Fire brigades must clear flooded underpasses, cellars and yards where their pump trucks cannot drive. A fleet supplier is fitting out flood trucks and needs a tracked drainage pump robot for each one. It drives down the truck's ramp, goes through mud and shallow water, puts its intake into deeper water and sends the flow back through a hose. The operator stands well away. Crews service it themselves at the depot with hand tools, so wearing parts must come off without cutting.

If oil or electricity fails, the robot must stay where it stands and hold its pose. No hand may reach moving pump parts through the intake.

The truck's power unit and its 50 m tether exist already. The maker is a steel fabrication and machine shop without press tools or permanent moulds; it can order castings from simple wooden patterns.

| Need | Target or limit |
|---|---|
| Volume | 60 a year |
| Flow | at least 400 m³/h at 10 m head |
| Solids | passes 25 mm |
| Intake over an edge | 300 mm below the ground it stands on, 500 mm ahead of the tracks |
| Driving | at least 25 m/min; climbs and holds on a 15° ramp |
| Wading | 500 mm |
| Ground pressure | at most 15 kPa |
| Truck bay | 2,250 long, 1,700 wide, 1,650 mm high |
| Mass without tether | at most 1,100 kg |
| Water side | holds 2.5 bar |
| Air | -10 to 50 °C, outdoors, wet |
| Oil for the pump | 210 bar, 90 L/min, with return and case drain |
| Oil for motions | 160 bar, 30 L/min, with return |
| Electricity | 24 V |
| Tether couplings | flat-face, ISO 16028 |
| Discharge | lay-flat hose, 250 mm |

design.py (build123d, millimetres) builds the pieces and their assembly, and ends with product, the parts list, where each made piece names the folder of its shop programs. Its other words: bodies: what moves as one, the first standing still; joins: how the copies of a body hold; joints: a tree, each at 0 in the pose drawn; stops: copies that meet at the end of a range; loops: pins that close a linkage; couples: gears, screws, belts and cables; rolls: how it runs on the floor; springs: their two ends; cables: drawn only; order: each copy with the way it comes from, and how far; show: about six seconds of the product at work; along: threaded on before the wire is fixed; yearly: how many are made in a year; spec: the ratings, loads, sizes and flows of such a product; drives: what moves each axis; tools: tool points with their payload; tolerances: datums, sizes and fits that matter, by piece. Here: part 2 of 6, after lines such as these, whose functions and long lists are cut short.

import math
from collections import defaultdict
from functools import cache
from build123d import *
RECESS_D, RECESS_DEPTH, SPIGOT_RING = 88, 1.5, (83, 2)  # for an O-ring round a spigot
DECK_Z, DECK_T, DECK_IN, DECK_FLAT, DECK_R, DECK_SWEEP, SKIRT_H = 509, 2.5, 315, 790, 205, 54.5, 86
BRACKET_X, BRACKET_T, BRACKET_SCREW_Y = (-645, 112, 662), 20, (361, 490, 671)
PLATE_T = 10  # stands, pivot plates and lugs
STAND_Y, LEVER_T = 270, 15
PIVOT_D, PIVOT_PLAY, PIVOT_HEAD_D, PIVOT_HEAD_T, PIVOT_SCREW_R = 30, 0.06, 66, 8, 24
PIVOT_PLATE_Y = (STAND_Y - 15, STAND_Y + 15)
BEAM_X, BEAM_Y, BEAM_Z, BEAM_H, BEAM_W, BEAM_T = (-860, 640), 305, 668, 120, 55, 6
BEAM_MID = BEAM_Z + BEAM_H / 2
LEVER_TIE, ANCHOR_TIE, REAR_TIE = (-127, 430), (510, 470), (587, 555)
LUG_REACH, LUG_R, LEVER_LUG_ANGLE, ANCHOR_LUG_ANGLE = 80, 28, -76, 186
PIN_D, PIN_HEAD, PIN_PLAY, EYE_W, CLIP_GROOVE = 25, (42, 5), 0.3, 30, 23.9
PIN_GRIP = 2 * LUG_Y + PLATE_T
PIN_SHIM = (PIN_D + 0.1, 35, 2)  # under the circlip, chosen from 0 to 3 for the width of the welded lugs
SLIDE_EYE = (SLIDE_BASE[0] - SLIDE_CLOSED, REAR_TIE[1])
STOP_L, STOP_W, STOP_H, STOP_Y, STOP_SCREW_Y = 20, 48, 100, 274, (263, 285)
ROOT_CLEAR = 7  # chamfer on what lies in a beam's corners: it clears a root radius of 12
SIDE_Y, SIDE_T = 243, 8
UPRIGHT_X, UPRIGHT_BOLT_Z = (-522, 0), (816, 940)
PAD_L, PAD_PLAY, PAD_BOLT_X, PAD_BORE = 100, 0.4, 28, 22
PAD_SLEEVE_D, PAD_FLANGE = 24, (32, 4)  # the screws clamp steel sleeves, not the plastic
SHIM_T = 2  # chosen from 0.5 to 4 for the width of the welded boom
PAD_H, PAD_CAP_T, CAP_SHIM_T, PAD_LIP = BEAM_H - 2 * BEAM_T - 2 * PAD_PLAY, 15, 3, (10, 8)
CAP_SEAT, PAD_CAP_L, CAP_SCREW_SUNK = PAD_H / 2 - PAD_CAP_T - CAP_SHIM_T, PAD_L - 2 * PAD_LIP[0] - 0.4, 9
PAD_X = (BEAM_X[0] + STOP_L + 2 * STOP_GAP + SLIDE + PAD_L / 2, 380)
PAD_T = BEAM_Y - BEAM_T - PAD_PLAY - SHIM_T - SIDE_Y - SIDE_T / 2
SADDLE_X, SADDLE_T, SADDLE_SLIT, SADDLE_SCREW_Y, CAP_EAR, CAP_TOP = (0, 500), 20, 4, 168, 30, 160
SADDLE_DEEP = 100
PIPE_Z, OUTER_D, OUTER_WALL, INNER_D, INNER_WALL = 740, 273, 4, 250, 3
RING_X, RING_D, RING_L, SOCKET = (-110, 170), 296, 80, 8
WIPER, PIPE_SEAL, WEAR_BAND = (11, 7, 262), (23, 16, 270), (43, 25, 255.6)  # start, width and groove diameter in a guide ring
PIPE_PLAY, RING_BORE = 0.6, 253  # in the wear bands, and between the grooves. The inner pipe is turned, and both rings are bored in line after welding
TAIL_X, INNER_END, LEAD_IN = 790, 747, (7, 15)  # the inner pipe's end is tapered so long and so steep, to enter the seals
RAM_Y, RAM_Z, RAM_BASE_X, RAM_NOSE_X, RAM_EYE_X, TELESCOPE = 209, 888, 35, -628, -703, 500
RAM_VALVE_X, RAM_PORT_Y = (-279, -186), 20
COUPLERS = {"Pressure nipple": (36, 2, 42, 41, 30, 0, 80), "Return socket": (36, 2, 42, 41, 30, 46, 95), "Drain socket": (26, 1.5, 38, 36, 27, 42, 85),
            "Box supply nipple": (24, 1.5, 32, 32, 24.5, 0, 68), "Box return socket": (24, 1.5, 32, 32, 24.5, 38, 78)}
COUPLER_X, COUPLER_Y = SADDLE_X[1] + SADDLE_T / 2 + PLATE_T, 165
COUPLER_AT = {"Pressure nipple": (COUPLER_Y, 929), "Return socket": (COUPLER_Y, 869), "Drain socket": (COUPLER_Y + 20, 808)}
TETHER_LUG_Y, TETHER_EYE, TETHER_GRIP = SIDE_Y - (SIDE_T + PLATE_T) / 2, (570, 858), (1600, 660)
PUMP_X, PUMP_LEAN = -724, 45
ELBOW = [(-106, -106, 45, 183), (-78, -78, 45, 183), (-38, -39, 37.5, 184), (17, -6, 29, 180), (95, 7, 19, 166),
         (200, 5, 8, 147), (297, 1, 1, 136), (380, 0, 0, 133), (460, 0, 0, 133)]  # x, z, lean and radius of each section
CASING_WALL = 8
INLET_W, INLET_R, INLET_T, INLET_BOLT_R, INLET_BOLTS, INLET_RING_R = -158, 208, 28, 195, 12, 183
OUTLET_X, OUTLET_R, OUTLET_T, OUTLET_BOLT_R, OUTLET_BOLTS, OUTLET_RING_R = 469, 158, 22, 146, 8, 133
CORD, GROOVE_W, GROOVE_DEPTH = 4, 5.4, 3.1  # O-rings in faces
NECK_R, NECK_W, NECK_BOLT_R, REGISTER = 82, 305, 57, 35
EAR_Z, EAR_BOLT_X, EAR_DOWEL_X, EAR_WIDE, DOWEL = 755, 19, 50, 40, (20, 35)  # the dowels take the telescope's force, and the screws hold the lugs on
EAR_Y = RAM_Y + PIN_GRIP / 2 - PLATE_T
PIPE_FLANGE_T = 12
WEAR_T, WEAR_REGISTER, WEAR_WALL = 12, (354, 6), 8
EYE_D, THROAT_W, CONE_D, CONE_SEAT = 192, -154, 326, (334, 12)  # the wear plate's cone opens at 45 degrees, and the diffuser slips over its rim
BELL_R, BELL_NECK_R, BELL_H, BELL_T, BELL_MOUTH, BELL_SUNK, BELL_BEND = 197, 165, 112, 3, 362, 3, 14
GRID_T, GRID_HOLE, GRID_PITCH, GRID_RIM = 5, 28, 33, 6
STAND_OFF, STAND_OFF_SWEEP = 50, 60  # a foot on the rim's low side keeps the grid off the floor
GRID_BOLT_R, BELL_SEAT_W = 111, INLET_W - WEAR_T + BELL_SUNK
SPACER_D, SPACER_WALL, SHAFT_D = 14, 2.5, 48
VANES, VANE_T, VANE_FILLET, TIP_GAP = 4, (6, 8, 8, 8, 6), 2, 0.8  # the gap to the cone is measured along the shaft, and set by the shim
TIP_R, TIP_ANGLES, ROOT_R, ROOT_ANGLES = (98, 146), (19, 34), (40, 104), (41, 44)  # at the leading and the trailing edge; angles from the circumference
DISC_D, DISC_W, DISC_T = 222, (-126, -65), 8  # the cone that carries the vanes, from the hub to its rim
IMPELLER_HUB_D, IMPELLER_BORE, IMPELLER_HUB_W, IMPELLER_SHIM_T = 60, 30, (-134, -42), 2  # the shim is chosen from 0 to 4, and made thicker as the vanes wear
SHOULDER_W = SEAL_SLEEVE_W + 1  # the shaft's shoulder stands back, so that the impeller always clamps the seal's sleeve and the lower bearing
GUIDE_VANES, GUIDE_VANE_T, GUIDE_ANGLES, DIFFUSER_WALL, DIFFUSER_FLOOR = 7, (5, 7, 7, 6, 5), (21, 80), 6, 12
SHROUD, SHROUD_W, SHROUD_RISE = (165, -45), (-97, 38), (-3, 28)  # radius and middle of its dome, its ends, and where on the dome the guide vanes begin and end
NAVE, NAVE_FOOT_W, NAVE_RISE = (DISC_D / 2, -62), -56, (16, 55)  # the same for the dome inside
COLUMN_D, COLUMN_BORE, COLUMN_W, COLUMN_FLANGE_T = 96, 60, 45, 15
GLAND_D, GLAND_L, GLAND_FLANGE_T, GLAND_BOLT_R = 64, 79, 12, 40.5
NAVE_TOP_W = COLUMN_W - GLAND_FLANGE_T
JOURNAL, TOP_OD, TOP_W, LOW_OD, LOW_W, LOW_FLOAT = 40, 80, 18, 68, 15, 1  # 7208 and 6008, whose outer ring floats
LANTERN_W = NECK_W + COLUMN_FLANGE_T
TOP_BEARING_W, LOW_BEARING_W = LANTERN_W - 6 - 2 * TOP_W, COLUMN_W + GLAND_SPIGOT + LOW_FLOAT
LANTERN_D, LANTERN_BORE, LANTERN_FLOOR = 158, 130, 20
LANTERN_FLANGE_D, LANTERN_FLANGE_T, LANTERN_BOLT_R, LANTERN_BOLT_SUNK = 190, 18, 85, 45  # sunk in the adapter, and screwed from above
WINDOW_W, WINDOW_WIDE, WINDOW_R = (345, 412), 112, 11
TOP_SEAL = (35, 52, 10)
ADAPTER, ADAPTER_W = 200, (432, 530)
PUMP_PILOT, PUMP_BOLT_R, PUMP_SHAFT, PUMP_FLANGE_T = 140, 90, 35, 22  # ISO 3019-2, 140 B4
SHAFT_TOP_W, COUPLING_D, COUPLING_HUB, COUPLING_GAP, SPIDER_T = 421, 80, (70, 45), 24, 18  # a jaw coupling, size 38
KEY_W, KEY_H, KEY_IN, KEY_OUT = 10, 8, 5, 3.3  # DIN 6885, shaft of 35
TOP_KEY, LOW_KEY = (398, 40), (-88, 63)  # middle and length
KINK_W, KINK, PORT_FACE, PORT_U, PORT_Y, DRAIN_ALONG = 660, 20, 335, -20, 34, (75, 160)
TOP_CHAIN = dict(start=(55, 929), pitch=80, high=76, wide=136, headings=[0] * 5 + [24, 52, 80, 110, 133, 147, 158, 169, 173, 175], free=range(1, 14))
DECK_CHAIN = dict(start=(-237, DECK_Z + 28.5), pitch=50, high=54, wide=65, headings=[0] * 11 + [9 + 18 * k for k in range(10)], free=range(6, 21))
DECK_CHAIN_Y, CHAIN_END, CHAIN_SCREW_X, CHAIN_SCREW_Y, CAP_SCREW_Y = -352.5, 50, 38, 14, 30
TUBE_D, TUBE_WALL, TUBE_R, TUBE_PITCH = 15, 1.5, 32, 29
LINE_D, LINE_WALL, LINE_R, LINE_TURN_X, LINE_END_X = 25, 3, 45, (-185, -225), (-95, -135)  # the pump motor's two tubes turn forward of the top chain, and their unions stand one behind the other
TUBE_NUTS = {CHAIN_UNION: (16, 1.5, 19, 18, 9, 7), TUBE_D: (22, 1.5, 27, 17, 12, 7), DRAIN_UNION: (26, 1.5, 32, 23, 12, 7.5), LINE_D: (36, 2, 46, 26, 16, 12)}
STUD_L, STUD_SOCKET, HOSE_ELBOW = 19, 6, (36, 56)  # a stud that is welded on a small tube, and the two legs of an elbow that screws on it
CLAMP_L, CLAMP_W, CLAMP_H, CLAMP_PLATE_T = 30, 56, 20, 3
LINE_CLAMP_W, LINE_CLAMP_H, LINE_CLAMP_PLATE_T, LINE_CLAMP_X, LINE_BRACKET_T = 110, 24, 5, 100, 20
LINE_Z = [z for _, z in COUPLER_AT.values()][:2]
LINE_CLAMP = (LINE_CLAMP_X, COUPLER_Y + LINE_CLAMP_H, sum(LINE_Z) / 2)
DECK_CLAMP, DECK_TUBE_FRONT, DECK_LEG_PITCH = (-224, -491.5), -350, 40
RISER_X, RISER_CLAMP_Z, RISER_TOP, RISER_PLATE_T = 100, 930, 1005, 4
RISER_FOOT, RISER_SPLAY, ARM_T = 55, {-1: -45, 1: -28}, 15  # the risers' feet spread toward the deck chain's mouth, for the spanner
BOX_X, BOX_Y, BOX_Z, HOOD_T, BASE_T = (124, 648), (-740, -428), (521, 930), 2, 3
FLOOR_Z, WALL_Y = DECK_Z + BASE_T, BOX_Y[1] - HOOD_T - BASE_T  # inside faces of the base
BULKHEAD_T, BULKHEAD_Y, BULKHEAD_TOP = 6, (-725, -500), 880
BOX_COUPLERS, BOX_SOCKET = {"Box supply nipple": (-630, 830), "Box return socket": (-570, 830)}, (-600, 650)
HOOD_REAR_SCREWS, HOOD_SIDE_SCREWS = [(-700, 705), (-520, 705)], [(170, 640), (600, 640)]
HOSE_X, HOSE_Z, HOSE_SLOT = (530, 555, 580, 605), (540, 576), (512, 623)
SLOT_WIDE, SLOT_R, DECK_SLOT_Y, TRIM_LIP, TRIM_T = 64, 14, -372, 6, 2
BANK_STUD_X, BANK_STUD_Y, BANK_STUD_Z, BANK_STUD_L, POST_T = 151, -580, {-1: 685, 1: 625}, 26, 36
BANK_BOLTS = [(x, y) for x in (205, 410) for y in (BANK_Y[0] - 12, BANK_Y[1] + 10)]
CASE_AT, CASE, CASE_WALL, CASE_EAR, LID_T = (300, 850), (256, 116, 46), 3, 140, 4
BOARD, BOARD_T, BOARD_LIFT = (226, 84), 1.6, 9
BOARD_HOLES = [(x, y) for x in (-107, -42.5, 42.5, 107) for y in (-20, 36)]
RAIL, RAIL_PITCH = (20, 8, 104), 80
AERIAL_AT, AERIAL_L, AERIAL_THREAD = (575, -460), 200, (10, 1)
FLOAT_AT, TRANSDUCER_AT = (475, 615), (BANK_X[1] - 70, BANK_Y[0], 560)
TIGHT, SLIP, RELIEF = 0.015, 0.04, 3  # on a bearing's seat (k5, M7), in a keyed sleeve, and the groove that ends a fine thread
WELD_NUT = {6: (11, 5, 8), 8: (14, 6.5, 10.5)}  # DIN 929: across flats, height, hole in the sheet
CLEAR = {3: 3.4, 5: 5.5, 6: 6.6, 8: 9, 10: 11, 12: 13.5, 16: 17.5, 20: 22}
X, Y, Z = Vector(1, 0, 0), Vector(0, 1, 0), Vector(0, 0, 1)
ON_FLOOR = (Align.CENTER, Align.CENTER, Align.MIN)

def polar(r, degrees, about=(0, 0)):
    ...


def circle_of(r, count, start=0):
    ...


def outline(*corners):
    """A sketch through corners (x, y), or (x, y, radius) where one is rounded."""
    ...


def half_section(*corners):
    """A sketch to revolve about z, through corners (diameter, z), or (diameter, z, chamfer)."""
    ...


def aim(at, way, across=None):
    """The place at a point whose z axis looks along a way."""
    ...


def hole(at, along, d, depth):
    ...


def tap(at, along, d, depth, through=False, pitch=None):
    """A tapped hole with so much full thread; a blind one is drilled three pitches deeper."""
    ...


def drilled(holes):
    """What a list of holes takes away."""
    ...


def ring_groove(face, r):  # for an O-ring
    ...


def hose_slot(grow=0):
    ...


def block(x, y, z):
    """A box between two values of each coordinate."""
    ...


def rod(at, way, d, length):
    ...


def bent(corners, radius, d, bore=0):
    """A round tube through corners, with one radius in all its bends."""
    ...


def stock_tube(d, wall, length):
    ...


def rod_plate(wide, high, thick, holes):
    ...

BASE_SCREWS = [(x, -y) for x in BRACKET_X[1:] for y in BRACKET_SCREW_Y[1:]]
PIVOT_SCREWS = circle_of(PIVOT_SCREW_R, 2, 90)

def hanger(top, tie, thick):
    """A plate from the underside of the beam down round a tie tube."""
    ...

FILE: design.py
@cache
def make_lift_lever():
    return hanger((-217, -130), LEVER_TIE, LEVER_T)


@cache
def make_rear_hanger():
    return hanger((520, 625), REAR_TIE, PLATE_T)


STOP_TAPS = [tap((y - STOP_Y, 0, STOP_L / 2), Y, 10, 22) for y in STOP_SCREW_Y]


@cache
def make_slide_stop():
    half, corner = STOP_W / 2, ROOT_CLEAR - 1
    with BuildPart() as stop:
        extrude(outline((-half, 0), (half - corner, 0), (half, corner), (half, STOP_H), (-half, STOP_H)), STOP_L)
        add(drilled(STOP_TAPS), mode=Mode.SUBTRACT)
    return stop.part


PIVOT_PIN_HOLES = [hole((*p, PIVOT_HEAD_T), -Z, CLEAR[8], PIVOT_HEAD_T) for p in PIVOT_SCREWS]


@cache
def make_pivot_pin():
    tip, d = PIVOT_PLATE_Y[0] - PIVOT_PLATE_Y[1] - PLATE_T, PIVOT_D - PIVOT_PLAY
    with BuildPart() as pin:
        revolve(half_section((0, tip), (d, tip, 1.5), (d, 0), (PIVOT_HEAD_D, 0), (PIVOT_HEAD_D, PIVOT_HEAD_T, 1), (0, PIVOT_HEAD_T)), Axis.Z)
        add(drilled(PIVOT_PIN_HOLES), mode=Mode.SUBTRACT)
    return pin.part


CLIP_Z = -PIN_GRIP - PIN_SHIM[2] - 1.8
PIN_TAPS = [dict(tap((0, 0, PIN_HEAD[1]), -Z, 6, 8), depth=PIN_HEAD[1] + PIN_GRIP / 2 + 3)]  # for a grease nipple
PIN_GREASE_WAY = [hole((0, PIN_D / 2, -PIN_GRIP / 2), -Y, 3, PIN_D / 2)]  # into the eye


@cache
def make_cylinder_pin():
    tip = CLIP_Z - 3.4
    with BuildPart() as pin:
        revolve(half_section((0, tip), (PIN_D, tip, 1), (PIN_D, CLIP_Z), (CLIP_GROOVE, CLIP_Z), (CLIP_GROOVE, CLIP_Z + 1.3), (PIN_D, CLIP_Z + 1.3), (PIN_D, 0),
                             (PIN_HEAD[0], 0), (*PIN_HEAD, 1), (0, PIN_HEAD[1])), Axis.Z)
        add(drilled(PIN_TAPS + PIN_GREASE_WAY), mode=Mode.SUBTRACT)
    return pin.part


# ================================================================ carriage
@cache
def make_carriage_side():
    low, high = BEAM_MID - 48, BEAM_MID + 48
    with BuildPart() as side:
        with BuildSketch():
            add(outline((UPRIGHT_X[0] - 84, low, 10), (SADDLE_X[1] + 30, low, 10), (SADDLE_X[1] + 30, high, 10), (UPRIGHT_X[0] - 84, high)))
            x, foot = SADDLE_X[0], PIPE_Z - SADDLE_DEEP  # down the whole saddle that the slide cylinders push on
            add(outline((x - 84, low), (x - 30, foot - 6, 10), (x + 30, foot - 6, 10), (x + 84, low)))
            for x in UPRIGHT_X:
                add(outline((x - 84, high), (x + 84, high), (x + 47, 915, 4), (x + 18, 915), (x + 18, 958, 17), (x - 18, 958, 17), (x - 18, 915), (x - 47, 915, 4)))
            with Locations(*[(x, z) for x in UPRIGHT_X for z in UPRIGHT_BOLT_Z]):
                Circle(CLEAR[16] / 2, mode=Mode.SUBTRACT)
            with Locations(*[(x + e * PAD_BOLT_X, BEAM_MID) for x in PAD_X for e in (-1, 1)]):
                Circle(12.5 / 2, mode=Mode.SUBTRACT)
        extrude(amount=SIDE_T)
    return side.part


PAD_HOLES = [hole((e * PAD_BOLT_X, 0, PAD_T), -Z, d, depth) for e in (-1, 1) for d, depth in ((PAD_SLEEVE_D, PAD_T), (PAD_FLANGE[0] + 1, PAD_BORE))]
PAD_TAPS = [tap((0, CAP_SEAT, PAD_T / 2), -Y, 6, 21)]


def pad_outline():
    half, low, top = PAD_L / 2, -PAD_H / 2, CAP_SEAT + PAD_LIP[1]
    return outline((3 - half, low), (half - 3, low), (half, low + 3), (half, top), (-half, top), (-half, low + 3))


@cache
def make_slide_pad():
    with BuildPart() as pad:
        with BuildSketch():
            Rectangle(PAD_L, PAD_H)
            with Locations((0, CAP_SEAT)):
                Rectangle(PAD_L - 2 * PAD_LIP[0], PAD_H, align=(Align.CENTER, Align.MIN), mode=Mode.SUBTRACT)
        extrude(amount=PAD_T)
        chamfer(pad.edges().filter_by(Axis.X).group_by(Axis.Z)[-1].sort_by(Axis.Y)[0], ROOT_CLEAR)
        extrude(pad_outline(), PAD_T, mode=Mode.INTERSECT)
        add(drilled(PAD_HOLES + PAD_TAPS), mode=Mode.SUBTRACT)
    return pad.part


PAD_CAP_HOLES = [hole((0, 0, PAD_CAP_T), -Z, d, depth) for d, depth in ((CLEAR[6], PAD_CAP_T), (11, CAP_SCREW_SUNK))]


@cache
def make_pad_cap():  # the channel's web lies at -y
    with BuildPart() as cap:
        Box(PAD_CAP_L, PAD_T, PAD_CAP_T, align=ON_FLOOR)
        chamfer(cap.edges().filter_by(Axis.X).group_by(Axis.Z)[-1].sort_by(Axis.Y)[0], ROOT_CLEAR)
        with BuildSketch(Plane.XZ) as side:
            Rectangle(PAD_CAP_L, 2 * PAD_CAP_T)
            chamfer(side.vertices(), 3)
        extrude(amount=PAD_T, both=True, mode=Mode.INTERSECT)
        add(drilled(PAD_CAP_HOLES), mode=Mode.SUBTRACT)
    return cap.part


@cache
def make_cap_shim():
    return rod_plate(PAD_CAP_L, PAD_T - 4, CAP_SHIM_T, [hole((0, 0, 0), Z, CLEAR[6], CAP_SHIM_T)])


@cache
def make_pad_sleeve():
    d, long, (flange, thick) = PAD_SLEEVE_D - 0.05, PAD_T - PAD_BORE, PAD_FLANGE
    with BuildPart() as sleeve:
        revolve(half_section((12.5, 0), (d, 0, 1), (d, long), (flange, long), (flange, long + thick, 0.5), (12.5, long + thick)), Axis.Z)
    return sleeve.part


@cache
def make_pad_shim():
    return rod_plate(PAD_L, BEAM_H - 24, SHIM_T, [hole((e * PAD_BOLT_X, 0, 0), Z, CLEAR[12], SHIM_T) for e in (-1, 1)])


SADDLE_TAPS = [tap((e * SADDLE_SCREW_Y, -SADDLE_SLIT / 2, SADDLE_T / 2), -Y, 10, 20) for e in (-1, 1)]
CAP_HOLES = ([hole((e * SADDLE_SCREW_Y, SADDLE_SLIT / 2 + CAP_EAR, SADDLE_T / 2), -Y, 10.5, CAP_EAR) for e in (-1, 1)]
             + [tap((e * CAP_SCREW_Y, CAP_TOP, SADDLE_T / 2), -Y, 8, 14) for e in (-1, 1)])


@cache
def make_pipe_saddle():
    with BuildPart() as saddle:
        with BuildSketch():
            Circle(CAP_TOP)
            Rectangle(2 * SIDE_Y - SIDE_T, 2 * SADDLE_DEEP)
            Circle(OUTER_D / 2, mode=Mode.SUBTRACT)
            with Locations((0, -SADDLE_SLIT / 2)):
                Rectangle(2 * SIDE_Y, 2 * CAP_TOP, align=(Align.CENTER, Align.MIN), mode=Mode.SUBTRACT)
        extrude(amount=SADDLE_T)
        add(drilled(SADDLE_TAPS), mode=Mode.SUBTRACT)
    return saddle.part


@cache
def make_saddle_cap():
    with BuildPart() as cap:
        with BuildSketch():
            Circle(CAP_TOP - 4)
            Rectangle(2 * SADDLE_SCREW_Y + 26, 2 * CAP_EAR + SADDLE_SLIT)
            Rectangle(2 * CAP_SCREW_Y + 30, 2 * CAP_TOP)
            Circle(OUTER_D / 2, mode=Mode.SUBTRACT)
            with Locations((0, SADDLE_SLIT / 2)):
                Rectangle(2 * SIDE_Y, 2 * CAP_TOP, align=(Align.CENTER, Align.MAX), mode=Mode.SUBTRACT)
        extrude(amount=SADDLE_T)
        add(drilled(CAP_HOLES), mode=Mode.SUBTRACT)
    return cap.part


@cache
def make_slide_lug():
    face, low, (x, z) = SADDLE_X[0] - SADDLE_T / 2, PIPE_Z - SADDLE_DEEP, SLIDE_EYE
    with BuildPart() as lug:
        with BuildSketch():
            add(outline((face, low + 85), (face - 30, low + 85, 10), (x - LUG_R, z + 10, 30), (x - LUG_R, z - LUG_R, 24), (x + LUG_R, z - LUG_R, 24),
                        (x + LUG_R, z + 36, 20), (face, low)))
            with Locations(SLIDE_EYE):
                Circle((PIN_D + PIN_PLAY) / 2, mode=Mode.SUBTRACT)
        extrude(amount=PLATE_T)
    return lug.part


def coupler_hole(name):
    return COUPLERS[name][0] / 2 + 0.3


@cache
def make_coupler_plate():  # welded to the saddle, and up its whole edge to the tether's lug
    edge = TETHER_LUG_Y - PLATE_T / 2
    with BuildPart() as plate:
        with BuildSketch():
            add(outline((139, 660, 10), (edge, 660, 10), (edge, 962), (139, 962, 20)))
            for name, p in COUPLER_AT.items():
                with Locations(p):
                    Circle(coupler_hole(name), mode=Mode.SUBTRACT)
        extrude(amount=PLATE_T)
    return plate.part


@cache
def make_tether_lug():  # lapped on the carriage's side
    with BuildPart() as lug:
        with BuildSketch():
            add(outline((430, 690, 8), (482, 690, 8), (482, 746, 8), (535, 746, 20), (605, 830, 30), (605, 885, 30), (532, 962, 10), (500, 962, 10), (500, 865, 40), (430, 795, 30)))
            with Locations(TETHER_EYE):
                Circle(13, mode=Mode.SUBTRACT)
        extrude(amount=PLATE_T)
    return lug.part


LINE_BRACKET_TAPS = [tap((*LINE_CLAMP[1:], LINE_BRACKET_T / 2), X, 10, 21)]


@cache
def make_tube_bracket():
    side, (_, y, z), half = SIDE_Y - SIDE_T / 2, LINE_CLAMP, LINE_CLAMP_W / 2
    with BuildPart() as bracket:
        extrude(outline((side, 700), (side, 776), (y + 26, z + half, 10), (y, z + half), (y, z - half), (side - 20, 700, 8)), LINE_BRACKET_T)
        add(drilled(LINE_BRACKET_TAPS), mode=Mode.SUBTRACT)
    return bracket.part


def line_path(k):
    """From a coupler forward, across, and back to the top chain's mouth."""
    start, z, x = COUPLER_X - COUPLERS["Pressure nipple"][2] + TUBE_NUTS[LINE_D][5], LINE_Z[k], LINE_TURN_X[k]
    lane, mouth = (PORT_Y, -PORT_Y)[k], TOP_CHAIN["start"][1]
    return [(start, COUPLER_Y, z), (x, COUPLER_Y, z), (x, lane, mouth), (LINE_END_X[k], lane, mouth)]


@cache
def make_pressure_tube():
    return bent(line_path(0), LINE_R, LINE_D, LINE_D - 2 * LINE_WALL)


@cache
def make_return_tube():
    return bent(line_path(1), LINE_R, LINE_D, LINE_D - 2 * LINE_WALL)


def pivots(chain):
    points = [chain["start"]]
    for heading in chain["headings"]:
        points.append(polar(chain["pitch"], heading, points[-1]))
    return points


ARM_X, ARM_Z = pivots(DECK_CHAIN)[-1][0] - CHAIN_SCREW_X, pivots(DECK_CHAIN)[-1][1] - DECK_CHAIN["high"] / 2
ARM_TAPS = [tap((DECK_CHAIN_Y + e * CHAIN_SCREW_Y, ARM_Z, ARM_T / 2), -Y, 6, 12) for e in (-1, 1)]


@cache
def make_chain_arm():  # lapped inside the carriage's side, it reaches over the beam
    root, far, over = SIDE_T / 2 - SIDE_Y, DECK_CHAIN_Y - 32, BEAM_Z + BEAM_H + 10
    with BuildPart() as arm:
        extrude(outline((root, BEAM_MID), (root + 22, BEAM_MID, 8), (root + 22, ARM_Z, 20), (far, ARM_Z), (far, over + 8, 8), (root, over, 6)), ARM_T)
        add(drilled(ARM_TAPS), mode=Mode.SUBTRACT)
    return arm.part


@cache
def make_riser_plate():
    with BuildPart() as plate:
        with BuildSketch():
            add(outline((-22, 893, 8), (RISER_X + 32, 893, 8), (RISER_X + 32, 955, 8), (40, 968, 100), (-22, 962, 12)))
            with Locations((UPRIGHT_X[1], UPRIGHT_BOLT_Z[1])):
                Circle(CLEAR[16] / 2, mode=Mode.SUBTRACT)
            with Locations((RISER_X, RISER_CLAMP_Z)):
                Circle(CLEAR[8] / 2, mode=Mode.SUBTRACT)
        extrude(amount=RISER_PLATE_T)
    return plate.part


RISER_Y = -SIDE_Y - SIDE_T / 2 - RISER_PLATE_T - CLAMP_H


def riser_path(e):
    x, y = RISER_X + e * TUBE_PITCH / 2, RAM_Y + e * RAM_PORT_Y
    low = pivots(DECK_CHAIN)[-1][1]
    return [(*polar(RISER_FOOT, RISER_SPLAY[e], (x, RISER_Y)), low), (x, RISER_Y, low), (x, RISER_Y, RISER_TOP), (x, y, RISER_TOP), (RAM_VALVE_X[1] - TUBE_NUTS[TUBE_D][5], y, RISER_TOP)]


def deck_tube_path(e):
    """From the valve bank's port down to the deck, forward, and across and a little up to the elbow before the deck chain's mouth."""
    x, y, z = DECK_TUBE_FRONT - e * DECK_LEG_PITCH / 2, DECK_CLAMP[1] - e * TUBE_PITCH / 2, DECK_Z + CLAMP_H
    elbow = Vector(x, DECK_CHAIN_Y + e * TUBE_PITCH / 2, DECK_CHAIN["start"][1])
    end = elbow - (elbow - (x, y, z)).normalized() * (HOSE_ELBOW[0] + STUD_L)
    return [(BANK_STUD_X, BANK_STUD_Y - TUBE_NUTS[TUBE_D][5], BANK_STUD_Z[e]), (BANK_STUD_X, y, BANK_STUD_Z[e]), (BANK_STUD_X, y, z), (x, y, z), tuple(end)]


@cache
def make_front_riser_tube():
    return bent(riser_path(-1), TUBE_R, TUBE_D, TUBE_D - 2 * TUBE_WALL)


@cache
def make_rear_riser_tube():
    return bent(riser_path(1), TUBE_R, TUBE_D, TUBE_D - 2 * TUBE_WALL)


@cache
def make_inner_deck_tube():
    return bent(deck_tube_path(-1), TUBE_R, TUBE_D, TUBE_D - 2 * TUBE_WALL)


@cache
def make_outer_deck_tube():
    return bent(deck_tube_path(1), TUBE_R, TUBE_D, TUBE_D - 2 * TUBE_WALL)


# ================================================================ telescopic pipe
FRONT_PIPE_X, REAR_PIPE_X = (RING_X[0] + RING_L - SOCKET, RING_X[1] + SOCKET), (RING_X[1] + RING_L - SOCKET, TAIL_X + SOCKET)
INNER_START = PUMP_X + OUTLET_X + 4


@cache
def make_front_outer_pipe():
    return stock_tube(OUTER_D, OUTER_WALL, FRONT_PIPE_X[1] - FRONT_PIPE_X[0])


@cache
def make_rear_outer_pipe():
    return stock_tube(OUTER_D, OUTER_WALL, REAR_PIPE_X[1] - REAR_PIPE_X[0])


@cache
def make_inner_pipe():
    long, bore, (lead, angle) = INNER_END - INNER_START, INNER_D - 2 * INNER_WALL, LEAD_IN
    with BuildPart() as pipe:
        revolve(half_section((bore, 0), (INNER_D, 0, 0.5), (INNER_D, long - lead), (INNER_D - 2 * lead * math.tan(math.radians(angle)), long), (bore, long)), Axis.Z)
    return pipe.part


def guide_ring(grooves, bore=RING_BORE):
    """A ring with a socket at each end; z runs toward the tail."""
    socket = OUTER_D + 0.5
    steps = [c for z, wide, d in sorted(grooves, reverse=True) for c in ((bore, z + wide), (d, z + wide), (d, z), (bore, z))]
    with BuildPart() as ring:
        revolve(half_section((socket, 0), (RING_D, 0, 2), (RING_D, RING_L, 2), (socket, RING_L), (socket, RING_L - SOCKET), (bore, RING_L - SOCKET), *steps,
                             (bore, SOCKET, 1), (socket, SOCKET)), Axis.Z)
    return ring.part


# The wipers face the mud and the pumped water; between the seals the bands run in grease.
RING_GROOVES = {"Guide ring": (WEAR_BAND, PIPE_SEAL, WIPER), "Rear guide ring": [(RING_L - z - wide, wide, d) for z, wide, d in (WEAR_BAND, PIPE_SEAL, WIPER)]}


@cache
def make_guide_ring():
    return guide_ring(RING_GROOVES["Guide ring"])


@cache
def make_rear_guide_ring():
    return guide_ring(RING_GROOVES["Rear guide ring"])


@cache
def make_hose_tail():  # for lay-flat hose DN250
    socket = OUTER_D + 0.5
    valleys = [c for z in (24, 66) for c in ((252, z), (245, z), (245, z + 30), (252, z + 30))]
    with BuildPart() as tail:
        revolve(half_section((socket, 0), (286, 0, 1), (286, 18, 2), (252, 18), *valleys, (252, 110, 3), (234, 110), (234, SOCKET), (socket, SOCKET)), Axis.Z)
    return tail.part


PIPE_FLANGE_HOLES = [hole((*p, 0), Z, CLEAR[10], PIPE_FLANGE_T) for p in circle_of(OUTLET_BOLT_R, OUTLET_BOLTS, 180 / OUTLET_BOLTS)]


@cache
def make_pipe_flange():
    with BuildPart() as flange:
        with BuildSketch():
            Circle(OUTLET_R)
            Circle(INNER_D / 2 + 0.2, mode=Mode.SUBTRACT)
        extrude(amount=PIPE_FLANGE_T)
        extrude(ring_groove(Plane.XY, OUTLET_RING_R), GROOVE_DEPTH, mode=Mode.SUBTRACT)
        add(drilled(PIPE_FLANGE_HOLES), mode=Mode.SUBTRACT)
    return flange.part


# ================================================================ pump
UP_SHAFT = Rot(0, PUMP_LEAN, 0)  # the pump's pieces are drawn with z up its shaft
LEVEL = Rot(0, -PUMP_LEAN, 0)  # takes what is measured along the pipe into their coordinates
EAR_X = RAM_EYE_X - PUMP_X


def on_shaft(u, y, w):
    return (UP_SHAFT * Pos(u, y, w)).position


def by_pipe(x, y, z):
    return (LEVEL * Pos(x, y, z)).position


SHAFT_WAY, PIPE_WAY = on_shaft(0, 0, 1), by_pipe(1, 0, 0)
INLET_TAPS = [dict(tap((*p, INLET_W), Z, 10, 19), depth=INLET_T + 13) for p in circle_of(INLET_BOLT_R, INLET_BOLTS, 180 / INLET_BOLTS)]
OUTLET_TAPS = [tap(by_pipe(OUTLET_X, *p), -PIPE_WAY, 10, 15) for p in circle_of(OUTLET_BOLT_R, OUTLET_BOLTS, 180 / OUTLET_BOLTS)]
NECK_TAPS = [tap((*p, NECK_W), -Z, 8, 18) for p in circle_of(NECK_BOLT_R, 6)]
EAR_TAPS = [tap(by_pipe(EAR_X + e * EAR_BOLT_X, s * EAR_Y, EAR_Z - PIPE_Z), -s * Y, 16, 28) for s in (-1, 1) for e in (-1, 1)]
EAR_DOWELS = [hole(by_pipe(EAR_X + e * EAR_DOWEL_X, s * EAR_Y, EAR_Z - PIPE_Z), -s * Y, DOWEL[0], DOWEL[1] - PLATE_T + 2) for s in (-1, 1) for e in (-1, 1)]


def elbow(wall):
    with BuildPart() as skin:
        for x, z, lean, r in ELBOW:
            with BuildSketch(LEVEL * Pos(x, 0, z) * Rot(0, 90 - lean, 0) * Rot(0, 0, 180)):
                Circle(r - wall)
        loft()
    return skin.part


def ear_pad(s, face, depth, grow=0):
    """The drafted pad that a pair of lugs is dowelled and bolted to"""
    with BuildPart() as pad:
        for y, more in ((face, grow), (face - depth, grow + depth / 20)):
            with BuildSketch(Plane(by_pipe(EAR_X, s * y, EAR_Z - PIPE_Z), x_dir=PIPE_WAY, z_dir=Y)):
                SlotCenterToCenter(2 * EAR_DOWEL_X, EAR_WIDE + 2 * more)
        loft()
    return pad.part


@cache
def casing_outside():
    """The casing without its passage."""
    inlet_back, outlet_back = INLET_W + INLET_T, OUTLET_X - OUTLET_T
    with BuildPart() as body:
        add(elbow(0))
        revolve(half_section((0, INLET_W), (2 * INLET_R, INLET_W), (2 * INLET_R, inlet_back), (2 * INLET_R - 70, inlet_back + 22), (0, inlet_back + 22)), Axis.Z)
        revolve(half_section((0, 60), (2 * NECK_R + 8, 60), (2 * NECK_R, NECK_W), (0, NECK_W)), Axis.Z)
        with Locations(aim((0, 0, 0), PIPE_WAY)):
            add(Solid.revolve(half_section((0, OUTLET_X), (2 * OUTLET_R, OUTLET_X), (2 * OUTLET_R, outlet_back), (2 * OUTLET_R - 70, outlet_back - 12), (0, outlet_back - 12)).face(), 360, Axis.Z))
        for s in (-1, 1):
            add(ear_pad(s, EAR_Y, 80))
        skin = body.faces().sort_by(SortBy.AREA)[-1]
        fillet([e for e in skin.edges() if abs((e @ 0.5).Y) > CASING_WALL], CASING_WALL)
    return body.part

@cache
def casing_passage(stock=0, past=10):
    """The water's way and the room round the bearing column, so far past each mouth."""
    with BuildPart() as room:
        add(elbow(CASING_WALL))
        x, z, _, r = ELBOW[0]
        add(rod(by_pipe(x, 0, z), -Z, 2 * (r - CASING_WALL), by_pipe(x, 0, z).Z - INLET_W + past))
        x, z, _, r = ELBOW[-1]
        add(rod(by_pipe(x, 0, z), PIPE_WAY, 2 * (r - CASING_WALL), OUTLET_X - x + past))
        revolve(half_section((0, 40), (2 * (NECK_R - CASING_WALL) + 8, 40), (2 * (NECK_R - CASING_WALL), NECK_W - REGISTER - 22), (COLUMN_D - 2 * stock, NECK_W - REGISTER + 0.85 * stock),
                             (COLUMN_D - 2 * stock, NECK_W + past), (0, NECK_W + past)), Axis.Z)
    return room.part


@cache
def make_pump_casing():
    with BuildPart() as casing:
        add(casing_outside())
        add(casing_passage(), mode=Mode.SUBTRACT)
        extrude(ring_groove(Plane.XY.offset(INLET_W), INLET_RING_R), GROOVE_DEPTH, mode=Mode.SUBTRACT)
        revolve(half_section((0, NECK_W - 1), (COLUMN_D, NECK_W - 1), (COLUMN_D + 2, NECK_W), (0, NECK_W)), Axis.Z, mode=Mode.SUBTRACT)
        add(rod((0, 0, INLET_W), Z, WEAR_REGISTER[0], WEAR_REGISTER[1] + 2), mode=Mode.SUBTRACT)
        add(drilled(INLET_TAPS + OUTLET_TAPS + NECK_TAPS + EAR_TAPS + EAR_DOWELS), mode=Mode.SUBTRACT)
    return casing.part


LUG_FOOT_Z, LUG_SPACER = 792, (EYE_W + 2, 25, 76)
LUG_DOWELS = [hole((e * EAR_DOWEL_X, EAR_Z - RAM_Z, PLATE_T), -Z, DOWEL[0], PLATE_T) for e in (-1, 1)]


@cache
def make_pump_lug():
    low, foot, wide = EAR_Z - RAM_Z, LUG_FOOT_Z - RAM_Z, EAR_DOWEL_X + 22
    with BuildPart() as lug:
        with BuildSketch():
            add(outline((-wide, low - 22, 15), (wide, low - 22, 15), (wide, low + 18, 15), (45, foot, 15), (22, 24, 20), (-22, 24, 20), (-45, foot, 15), (-wide, low + 18, 15)))
            Circle((PIN_D + PIN_PLAY) / 2, mode=Mode.SUBTRACT)
            with Locations((-EAR_BOLT_X, low), (EAR_BOLT_X, low)):
                Circle(CLEAR[16] / 2, mode=Mode.SUBTRACT)
        extrude(amount=PLATE_T)
        add(drilled(LUG_DOWELS), mode=Mode.SUBTRACT)
    return lug.part


@cache
def make_inner_pump_lug():
    foot = LUG_FOOT_Z - RAM_Z
    with BuildPart() as lug:
        with BuildSketch():
            add(outline((-45, foot - 2, 3), (45, foot - 2, 3), (22, 24, 20), (-22, 24, 20)))
            Circle((PIN_D + PIN_PLAY) / 2, mode=Mode.SUBTRACT)
        extrude(amount=PLATE_T)
    return lug.part


@cache
def make_lug_spacer():
    with BuildPart() as spacer:
        Box(*LUG_SPACER, align=ON_FLOOR)
    return spacer.part


WEAR_PLATE_HOLES = ([tap((*p, BELL_SEAT_W), Z, 8, 16) for p in circle_of(GRID_BOLT_R, 6)]
                    + [hole((*p, INLET_W - WEAR_T), Z, CLEAR[10], WEAR_T) for p in circle_of(INLET_BOLT_R, INLET_BOLTS, 180 / INLET_BOLTS)])
BELL_SEAT_D, WEAR_HOLLOW_D = 2 * BELL_NECK_R + 0.6, (2 * GRID_BOLT_R + 26, 2 * BELL_NECK_R - 9)


def on_cone(r, gap=0):
    return r, THROAT_W + r - EYE_D / 2 + gap


def wear_hollow():
    """The corners of the hollow behind the cone, from its outer wall inward."""
    (inner, outer), back = WEAR_HOLLOW_D, -WEAR_WALL * math.sqrt(2)
    return [(outer, BELL_SEAT_W), (outer - 3, on_cone(outer / 2 - 1.5, back)[1]), (inner + 1.5, on_cone(inner / 2 + 0.75, back)[1]), (inner, BELL_SEAT_W)]


@cache
def make_wear_plate():
    face, top, (register, high), (seat, long) = INLET_W - WEAR_T, on_cone(CONE_D / 2)[1], WEAR_REGISTER, CONE_SEAT
    with BuildPart() as plate:
        with BuildSketch(Plane.XZ) as half:
            add(Plane.XZ.to_local_coords(half_section(
                (BELL_SEAT_D, BELL_SEAT_W), (BELL_SEAT_D, face), (2 * INLET_R, face), (2 * INLET_R, INLET_W), (register - 0.1, INLET_W), (register - 0.1, INLET_W + high, 1),
                (seat + 6, INLET_W + high), (seat + 3, top - long), (seat, top - long), (seat, top, 1), (CONE_D, top), (EYE_D, THROAT_W), (EYE_D, BELL_SEAT_W, 5), *wear_hollow()[::-1])))
            for dia, w in wear_hollow()[1:3]:
                fillet(half.vertices().sort_by_distance((dia / 2, w, 0))[0], 3)
        revolve(axis=Axis.Z)
        add(drilled(WEAR_PLATE_HOLES), mode=Mode.SUBTRACT)
    return plate.part


def bell_line(inset):
    """The intake bell's wall, from its mouth round to its neck, so far in from the outside."""
    corners = [(BELL_MOUTH / 2, inset), (BELL_R - inset, inset), (BELL_R - inset, 55 - inset * 0.58), (BELL_NECK_R - inset, 73.5 - inset * 0.58), (BELL_NECK_R - inset, BELL_H)]
    line = Wire.make_polygon([(r, z, 0) for r, z in corners], close=False)
    for (r, z), radius in zip(corners[1:], (BELL_BEND - inset, BELL_BEND - inset, BELL_BEND + inset)):
        line = line.fillet_2d(radius, [line.vertices().sort_by_distance((r, z, 0))[0]])
    return line


@cache
def make_intake_bell():
    with BuildPart() as bell:
        with BuildSketch(Plane.XZ):
            with BuildLine():
                add(bell_line(0))
                add(bell_line(BELL_T))
                Line((BELL_MOUTH / 2, 0), (BELL_MOUTH / 2, BELL_T))
                Line((BELL_NECK_R, BELL_H), (BELL_NECK_R - BELL_T, BELL_H))
            make_face()
        revolve(axis=Axis.Z)
    return bell.part


@cache
def make_strainer_grid():
    lattice = [(GRID_PITCH * j * math.sqrt(3) / 2, GRID_PITCH * (i + j / 2)) for i in range(-7, 8) for j in range(-7, 8)]
    screws = circle_of(GRID_BOLT_R, 6)
    with BuildSketch() as cells:
        with Locations(*[p for p in lattice if math.hypot(*p) < BELL_MOUTH / 2 and min(math.dist(p, q) for q in screws) > GRID_HOLE / 2]):
            RegularPolygon(GRID_HOLE / 2, 6, major_radius=False)
        Circle(BELL_MOUTH / 2, mode=Mode.INTERSECT)
    with BuildPart() as grid:
        with BuildSketch():
            Circle(BELL_MOUTH / 2 + GRID_RIM)
            add(cells.sketch, mode=Mode.SUBTRACT)
            with Locations(*screws):
                Circle(CLEAR[8] / 2, mode=Mode.SUBTRACT)
        extrude(amount=GRID_T)
    return grid.part


@cache
def make_strainer_foot():
    outside = BELL_MOUTH + 2 * GRID_RIM
    with BuildPart() as foot:
        revolve(half_section((BELL_MOUTH, 0), (outside, 0), (outside, STAND_OFF), (BELL_MOUTH, STAND_OFF)), Axis.Z, STAND_OFF_SWEEP)
    return foot.part


@cache
def make_strainer_spacer():
    return stock_tube(SPACER_D, SPACER_WALL, BELL_H)


def evenly(ends, count):
    return [ends[0] + (ends[1] - ends[0]) * k / (count - 1) for k in range(count)]


def vane_line(path, angles, way):
    """Points over a path (r, w) that wind a way round the shaft, at angles to the circumference which change evenly; the middle one lies on x."""
    turned = [0]
    for a, b, angle in zip(path, path[1:], evenly(angles, 2 * len(path) - 1)[1::2]):
        turned.append(turned[-1] + way * math.degrees(math.dist(a, b) / math.tan(math.radians(angle)) / ((a[0] + b[0]) / 2)))
    return [Vector(*polar(r, turn - turned[len(path) // 2]), w) for (r, w), turn in zip(path, turned)]


def vane(roots, tips, thick):
    """A twisted vane, lofted through flat sections that reach past its root and its tip."""
    middles = [(root + tip) / 2 for root, tip in zip(roots, tips)]
    with BuildPart() as blade:
        for k, (root, tip) in enumerate(zip(roots, tips)):
            span, run = (tip - root).normalized(), middles[min(k + 1, len(middles) - 1)] - middles[max(k - 1, 0)]
            with BuildSketch(Plane(middles[k], x_dir=span, z_dir=run - span * run.dot(span))):
                Rectangle((tip - root).length + 30, thick[k])
        loft()
    return blade.part


def vane_roots(faces):
    """The edges where vanes meet turned faces."""
    return [edge for face in faces for edge in face.edges() if edge.geom_type not in (GeomType.CIRCLE, GeomType.LINE)]


def on_disc(r, up=0):
    return r, DISC_W[0] + (DISC_W[1] - DISC_W[0]) * (2 * r - IMPELLER_HUB_D) / (DISC_D - IMPELLER_HUB_D) + up


def as_diameters(*points):
    return [(2 * r, w) for r, w in points]


LOW_KEY_W, LOW_KEY_H, LOW_KEY_IN = 8, 7, 4


@cache
def impeller_blank(stock=0):
    (low, top), rim, count = IMPELLER_HUB_W, DISC_D / 2, len(VANE_T)
    roots, tips = [on_disc(r) for r in evenly(ROOT_R, count)], [on_cone(r, TIP_GAP) for r in evenly(TIP_R, count)]
    swept = as_diameters(on_cone(TIP_R[0] - 12, TIP_GAP - stock), on_cone(TIP_R[1] + 1.5, TIP_GAP - stock), (TIP_R[1] + 1.5, DISC_W[1]), (rim, DISC_W[1] + 2),
                         on_disc(rim - 3, DISC_T / 2), on_disc(IMPELLER_HUB_D / 2 - 4, DISC_T / 2), (IMPELLER_HUB_D / 2 - 4, low - 30))
    with BuildPart() as wheel:
        with PolarLocations(0, VANES):
            add(vane(vane_line(roots, ROOT_ANGLES, 1), vane_line(tips, TIP_ANGLES, 1), VANE_T))
        revolve(half_section(*swept), Axis.Z, mode=Mode.INTERSECT)
        revolve(half_section((0, low - stock), (IMPELLER_HUB_D - 1, low - stock), (IMPELLER_HUB_D, DISC_W[0]), (DISC_D, DISC_W[1]), (DISC_D - 0.5, on_disc(rim - 3, DISC_T)[1]),
                             *as_diameters(on_disc(rim - 3, DISC_T), on_disc(42, DISC_T)), (IMPELLER_HUB_D + 4, -100), (IMPELLER_HUB_D, top + stock), (0, top + stock)), Axis.Z)
        disc = max(wheel.faces().filter_by(GeomType.CONE), key=lambda face: len(face.edges()))
        fillet(vane_roots([disc]), VANE_FILLET)
    return wheel.part


@cache
def make_impeller():  # balanced to G 6.3 by grinding the back of its rim
    low, top = IMPELLER_HUB_W
    with BuildPart() as wheel:
        add(impeller_blank())
        revolve(half_section((0, low), (IMPELLER_BORE, low), (IMPELLER_BORE, top - 1), (IMPELLER_BORE + 2, top), (0, top)), Axis.Z, mode=Mode.SUBTRACT)
        add(block((0, IMPELLER_BORE / 2 + KEY_OUT), (-LOW_KEY_W / 2, LOW_KEY_W / 2), IMPELLER_HUB_W), mode=Mode.SUBTRACT)
    return wheel.part


def dome(size, low, high):
    """The solid under a dome (radius, w of its middle) between two levels; below the middle it runs on straight, with draft."""
    r, middle = size
    edge = lambda w: (math.sqrt(r ** 2 - (w - middle) ** 2), w)
    start = max(low, middle)
    foot = (r + (middle - low) / 50, low) if low < middle else edge(low)
    with BuildPart() as solid:
        with BuildSketch(Plane.XZ):
            with BuildLine():
                ThreePointArc(edge(start), edge((start + high) / 2), edge(high))
                Polyline(edge(high), (0, high), (0, low), foot, *[edge(start)] * (low < middle))
            make_face()
        revolve(axis=Axis.Z)
    return solid.part


def grown(size, more):
    return size[0] + more, size[1]


GLAND_SCREWS = circle_of(GLAND_BOLT_R, 4)
DIFFUSER_SCREWS = circle_of(GLAND_BOLT_R, 4, 30) + circle_of(GLAND_BOLT_R, 4, 60)
NAVE_FLOOR_W, SPOT_FACE = NAVE_TOP_W - DIFFUSER_FLOOR, (100, 2)
DIFFUSER_HOLES = [hole((*p, NAVE_TOP_W), -Z, d, DIFFUSER_FLOOR) for spots, d in ((DIFFUSER_SCREWS, CLEAR[6]), (GLAND_SCREWS, 11)) for p in spots]  # the gland's screw heads clock it
SKIRT_BORE, SKIRT_TOP_W = CONE_SEAT[0] + 1, on_cone(CONE_D / 2)[1] + 2


@cache
def diffuser_blank(stock=0):
    count, half = len(GUIDE_VANE_T), DIFFUSER_WALL / 2
    roots, tips = ([polar(size[0], a, (0, size[1])) for a in evenly(rise, count)] for size, rise in ((NAVE, NAVE_RISE), (SHROUD, SHROUD_RISE)))
    with BuildPart() as bowl:
        with PolarLocations(0, GUIDE_VANES):
            add(vane(vane_line(roots, GUIDE_ANGLES, -1), vane_line(tips, GUIDE_ANGLES, -1), GUIDE_VANE_T))
        add(dome(grown(SHROUD, half), *SHROUD_W), mode=Mode.INTERSECT)
        add(dome(NAVE, NAVE_FOOT_W, NAVE_TOP_W + stock))
        add(dome(grown(NAVE, -DIFFUSER_WALL), NAVE_FOOT_W - 1, NAVE_FLOOR_W - SPOT_FACE[1]), mode=Mode.SUBTRACT)
        add(dome(grown(SHROUD, DIFFUSER_WALL), *SHROUD_W) - dome(SHROUD, *SHROUD_W))
        fillet(vane_roots(bowl.faces().filter_by(lambda face: face.geom_type in (GeomType.SPHERE, GeomType.REVOLUTION, GeomType.CONE))), VANE_FILLET)
    return bowl.part


@cache
def make_diffuser():
    with BuildPart() as bowl:
        add(diffuser_blank())
        add(rod((0, 0, SHROUD_W[0]), Z, SKIRT_BORE, SKIRT_TOP_W - SHROUD_W[0]), mode=Mode.SUBTRACT)
        add(rod((0, 0, NAVE_FLOOR_W), -Z, *SPOT_FACE), mode=Mode.SUBTRACT)
        add(rod((0, 0, NAVE_FLOOR_W), Z, GLAND_D + 0.1, DIFFUSER_FLOOR), mode=Mode.SUBTRACT)
        add(drilled(DIFFUSER_HOLES), mode=Mode.SUBTRACT)
    return bowl.part


WASHER_T = 6


@cache
def make_impeller_washer():
    with BuildPart() as washer:
        revolve(half_section((13, 0), (48, 0), (48, WASHER_T, 2), (13, WASHER_T)), Axis.Z)
    return washer.part


SHAFT_FOOT_W = IMPELLER_HUB_W[0] + 3
SHAFT_TAPS = [tap((0, 0, SHAFT_FOOT_W), Z, 12, 26)]
SHAFT_THREAD_W = (TOP_BEARING_W + 2 * TOP_W + 1, TOP_BEARING_W + 2 * TOP_W + 12)
KEYWAYS = [(*TOP_KEY, KEY_W, PUMP_SHAFT / 2 - KEY_IN), (*LOW_KEY, LOW_KEY_W, IMPELLER_BORE / 2 - LOW_KEY_IN)]  # middle, length, width, floor


@cache
def make_pump_shaft():
    foot, top, low = IMPELLER_BORE - 0.03, PUMP_SHAFT - SLIP, LOW_BEARING_W + LOW_W
    journal, end = JOURNAL + TIGHT, SHAFT_THREAD_W[0]
    with BuildPart() as shaft:
        revolve(half_section((0, SHAFT_FOOT_W), (foot, SHAFT_FOOT_W, 1), (foot, SHOULDER_W), (journal, SHOULDER_W, 1.5), (journal, low), (SHAFT_D, low), (SHAFT_D, TOP_BEARING_W),
                             (journal, TOP_BEARING_W), (journal, end - RELIEF), (JOURNAL - 2.4, end - RELIEF), (JOURNAL - 2.4, end), (JOURNAL, end),
                             (JOURNAL, SHAFT_THREAD_W[1], 1.2), (top, SHAFT_THREAD_W[1]), (top, SHAFT_TOP_W, 1.5), (4.6, SHAFT_TOP_W), (0, SHAFT_TOP_W - 4)), Axis.Z)
        for w, long, wide, floor in KEYWAYS:
            with BuildSketch(Plane.YZ.offset(floor)), Locations((0, w)):
                SlotOverall(long, wide, rotation=90)
            extrude(amount=10, mode=Mode.SUBTRACT)
        add(drilled(SHAFT_TAPS), mode=Mode.SUBTRACT)
    return shaft.part


COLUMN_RING_W, COLUMN_RING_D = NECK_W - 28, COLUMN_D - 4.8  # the groove of an O-ring 90 x 3, which is listed as it sits, stretched to 91.2
COLUMN_HOLES = ([hole((*p, LANTERN_W), -Z, CLEAR[8], COLUMN_FLANGE_T) for p in circle_of(NECK_BOLT_R, 6)]
                + [tap((*p, COLUMN_W), Z, 6, 13) for p in GLAND_SCREWS + DIFFUSER_SCREWS])


@cache
def make_bearing_column():
    d, low = COLUMN_D - 0.06, LOW_BEARING_W + LOW_W + LOW_FLOAT
    with BuildPart() as column:
        revolve(half_section((LOW_OD, COLUMN_W + 2.5), (LOW_OD + 1.8, COLUMN_W), (d - 2, COLUMN_W, 1), (d - 2, NECK_W - REGISTER - 4), (d, NECK_W - REGISTER), (d, COLUMN_RING_W - 2), (COLUMN_RING_D, COLUMN_RING_W - 2),
                             (COLUMN_RING_D, COLUMN_RING_W + 2), (d, COLUMN_RING_W + 2), (d, NECK_W), (2 * NECK_R - 2, NECK_W), (2 * NECK_R - 2, LANTERN_W, 1), (RECESS_D, LANTERN_W),
                             (RECESS_D, LANTERN_W - RECESS_DEPTH), (TOP_OD, LANTERN_W - RECESS_DEPTH, 0.5), (TOP_OD, TOP_BEARING_W),
                             (70, TOP_BEARING_W), (70, TOP_BEARING_W - 3), (COLUMN_BORE, TOP_BEARING_W - 3), (COLUMN_BORE, low), (LOW_OD, low)), Axis.Z)
        add(drilled(COLUMN_HOLES), mode=Mode.SUBTRACT)
    return column.part


FLOOR_W = LANTERN_W + LANTERN_FLOOR
LANTERN_SCREWS, LANTERN_TOP_W = circle_of(LANTERN_BOLT_R, 4, 30), ADAPTER_W[0] + LANTERN_FLANGE_T
# The head works under water, so the column has no open weep hole: it is tried with air at 0.5 bar through this plugged port, when new and at each service
TEST_PORT = tap((0, LANTERN_D / 2, LANTERN_W + 7), -Y, 10, 11, pitch=1)
LANTERN_HOLES = ([hole((*p, LANTERN_W), Z, CLEAR[8], LANTERN_FLOOR) for p in circle_of(NECK_BOLT_R, 6)] + [TEST_PORT, dict(hole(TEST_PORT["at"], -Y, 5, 49), more=-2.5)]
                 + [tap((*p, LANTERN_TOP_W), -Z, 10, LANTERN_FLANGE_T, True) for p in LANTERN_SCREWS]
                 + [hole((LANTERN_D / 2, 0, FLOOR_W + 4.5), -X, 8, (LANTERN_D - LANTERN_BORE) / 2 + 1)])  # drains the floor at its lowest point


@cache
def make_lantern():
    under, seal, nose, flange = ADAPTER_W[0], FLOOR_W - TOP_SEAL[2], TOP_BEARING_W + 2 * TOP_W + 0.2, LANTERN_FLANGE_D - 0.06
    with BuildPart() as lantern:
        revolve(half_section((70, nose), (TOP_OD - 0.06, nose, 0.5), (TOP_OD - 0.06, LANTERN_W), (LANTERN_D, LANTERN_W, 1), (LANTERN_D, under),
                             (flange, under, 0.5), (flange, LANTERN_TOP_W, 1), (LANTERN_BORE, LANTERN_TOP_W),
                             (LANTERN_BORE, FLOOR_W), (TOP_SEAL[1], FLOOR_W, 0.5), (TOP_SEAL[1], seal), (44, seal), (44, seal - 3), (70, seal - 3)), Axis.Z)
        with BuildSketch(Plane.XZ), Locations((0, sum(WINDOW_W) / 2)):
            RectangleRounded(WINDOW_WIDE, WINDOW_W[1] - WINDOW_W[0], WINDOW_R)
        extrude(amount=LANTERN_D, both=True, mode=Mode.SUBTRACT)
        add(drilled(LANTERN_HOLES), mode=Mode.SUBTRACT)
    return lantern.part


ADAPTER_TAPS = [tap((*p, ADAPTER_W[1]), -Z, 12, 24) for p in circle_of(PUMP_BOLT_R, 4, 45)]
ADAPTER_HOLES = [hole((*p, ADAPTER_W[1]), -Z, d, depth) for d, depth in ((CLEAR[10], ADAPTER_W[1] - LANTERN_TOP_W), (18, LANTERN_BOLT_SUNK)) for p in LANTERN_SCREWS]
ADAPTER_R = 6


@cache
def make_motor_adapter():
    low, top = ADAPTER_W
    with BuildPart() as adapter:
        with BuildSketch(Plane.XY.offset(low)):
            RectangleRounded(ADAPTER, ADAPTER, ADAPTER_R)
        extrude(amount=top - low)
        revolve(half_section((0, low), (LANTERN_FLANGE_D + 1, low), (LANTERN_FLANGE_D, low + 0.5), (LANTERN_FLANGE_D, LANTERN_TOP_W), (PUMP_PILOT, LANTERN_TOP_W),
                             (PUMP_PILOT, top - 2), (PUMP_PILOT + 4, top), (0, top)), Axis.Z, mode=Mode.SUBTRACT)
        add(drilled(ADAPTER_TAPS + ADAPTER_HOLES), mode=Mode.SUBTRACT)
    return adapter.part


# ================================================================ valve box
WALL_X = (BOX_X[0] + 6, BOX_X[1] - 12)
CASE_SCREWS = [(e * CASE_EAR, f * RAIL_PITCH / 2) for e in (-1, 1) for f in (-1, 1)]
RAILS_AT = [(CASE_AT[0] + e * CASE_EAR, CASE_AT[1]) for e in (-1, 1)] + [(FLOAT_AT[0], FLOAT_AT[1] + 30 + RAIL_PITCH / 2)]
RAIL_TAPS = [tap((0, -RAIL[1] / 2, (RAIL[2] + e * RAIL_PITCH) / 2), Y, 5, RAIL[1], True) for e in (-1, 1)]


@cache
def make_mounting_rail():
    with BuildPart() as rail:
        Box(*RAIL, align=ON_FLOOR)
        add(drilled(RAIL_TAPS), mode=Mode.SUBTRACT)
    return rail.part


@cache
def make_box_base():  # a floor, a low lip outside and a high wall inside
    near, far, top, lip, t = BOX_Y[0] + 6, WALL_Y + BASE_T, BOX_Z[1] - 12, DECK_Z + 40, BASE_T
    with BuildPart() as base:
        with BuildSketch(Plane.YZ.offset(WALL_X[0])):
            add(outline((near, lip), (near, DECK_Z, 2 * t), (far, DECK_Z, 2 * t), (far, top), (far - t, top), (far - t, FLOOR_Z, t), (near + t, FLOOR_Z, t), (near + t, lip)))
        extrude(amount=WALL_X[1] - WALL_X[0])
        with BuildSketch(Plane.XY.offset(DECK_Z)):  # the floor runs out under the hood to the brackets
            add(outline((BRACKET_X[1] - 12, near + 9, 5), (BRACKET_X[2] + 12, near + 9, 5), (BRACKET_X[2] + 12, far - 9, 5), (BRACKET_X[1] - 12, far - 9, 5)))
        extrude(amount=t)
        add(drilled([hole((*p, FLOOR_Z), -Z, CLEAR[8], t) for p in BASE_SCREWS + BANK_BOLTS]), mode=Mode.SUBTRACT)
        with BuildSketch(Plane.XZ.offset(-far)), Locations((sum(HOSE_SLOT) / 2, sum(HOSE_Z) / 2)):
            add(hose_slot())
        extrude(amount=t, mode=Mode.SUBTRACT)
        add(drilled([hole((x, WALL_Y, z), Y, WELD_NUT[6][2], t) for x, z in HOOD_SIDE_SCREWS]), mode=Mode.SUBTRACT)
    return base.part


SOCKET_THREAD, PLUG_THREAD = 20, 22
BULKHEAD_TAPS = [tap((*BOX_SOCKET, BULKHEAD_T), -Z, SOCKET_THREAD, BULKHEAD_T, True, 1.5)] + [tap((*p, BULKHEAD_T), -Z, 6, BULKHEAD_T, True) for p in HOOD_REAR_SCREWS]


@cache
def make_tether_bulkhead():
    near, far = BULKHEAD_Y[0] + 5, BULKHEAD_Y[1]
    with BuildPart() as plate:
        with BuildSketch():
            add(outline((near, FLOOR_Z), (far, FLOOR_Z), (far, 730, 20), (far - 30, BULKHEAD_TOP, 8), (near + 50, BULKHEAD_TOP, 8), (near, 730, 20)))
            for name, p in BOX_COUPLERS.items():
                with Locations(p):
                    Circle(coupler_hole(name), mode=Mode.SUBTRACT)
        extrude(amount=BULKHEAD_T)
        add(drilled(BULKHEAD_TAPS), mode=Mode.SUBTRACT)
    return plate.part


def notch(span, top):
    """An opening from the hood's lower edge, so that the hood lifts off."""
    return outline((span[0], FLOOR_Z - 5), (span[1], FLOOR_Z - 5), (span[1], top, 8), (span[0], top, 8))


@cache
def make_hood():  # its front and rear walls stand on the base's floor
    (front, rear), low, top, t = BOX_X, FLOOR_Z, BOX_Z[1], HOOD_T
    with BuildPart() as hood:
        with BuildSketch(Plane.XZ.offset(t - BOX_Y[1])):
            add(outline((front, low), (front + t, low), (front + t, top - t, t), (rear - t, top - t, t), (rear - t, low), (rear, low), (rear, top, 2 * t), (front, top, 2 * t)))
        extrude(amount=BOX_Y[1] - BOX_Y[0] - 2 * t)
        with BuildSketch(Plane.YZ.offset(front)):
            add(notch((DECK_CLAMP[1] - 27, DECK_CLAMP[1] + 27), DECK_Z + CLAMP_H + 12))
        extrude(amount=t, mode=Mode.SUBTRACT)
        with BuildSketch(Plane.YZ.offset(rear - t)):
            add(notch((BOX_SOCKET[0] - 58, BOX_SOCKET[0] + 58), BULKHEAD_TOP - 20))
            with Locations(*HOOD_REAR_SCREWS):
                Circle(8 / 2)
        extrude(amount=t, mode=Mode.SUBTRACT)
        add(drilled([hole((*AERIAL_AT, top), -Z, CLEAR[AERIAL_THREAD[0]], t)]), mode=Mode.SUBTRACT)
    return hood.part


def hood_side():
    return outline((BOX_X[0], BOX_Z[0]), (BOX_X[1], BOX_Z[0]), (BOX_X[1], BOX_Z[1], 2 * HOOD_T), (BOX_X[0], BOX_Z[1], 2 * HOOD_T))


@cache
def make_hood_outer_side():
    with BuildPart() as side:
        extrude(hood_side(), HOOD_T)
    return side.part


@cache
def make_hood_inner_side():
    with BuildPart() as side:
        with BuildSketch():
            add(hood_side())
            add(notch((HOSE_SLOT[0] - TRIM_LIP - 3, HOSE_SLOT[1] + TRIM_LIP + 3), (sum(HOSE_Z) + SLOT_WIDE) / 2 + TRIM_LIP + 3), mode=Mode.SUBTRACT)
            with Locations(*HOOD_SIDE_SCREWS):
                Circle(8 / 2, mode=Mode.SUBTRACT)
        extrude(amount=HOOD_T)
    return side.part


@cache
def make_valve_driver_board():
    with BuildPart() as board:
        with BuildSketch():
            Rectangle(*BOARD)
            with Locations(*BOARD_HOLES):
                Circle(3.2 / 2, mode=Mode.SUBTRACT)
        extrude(amount=BOARD_T)
    return board.part
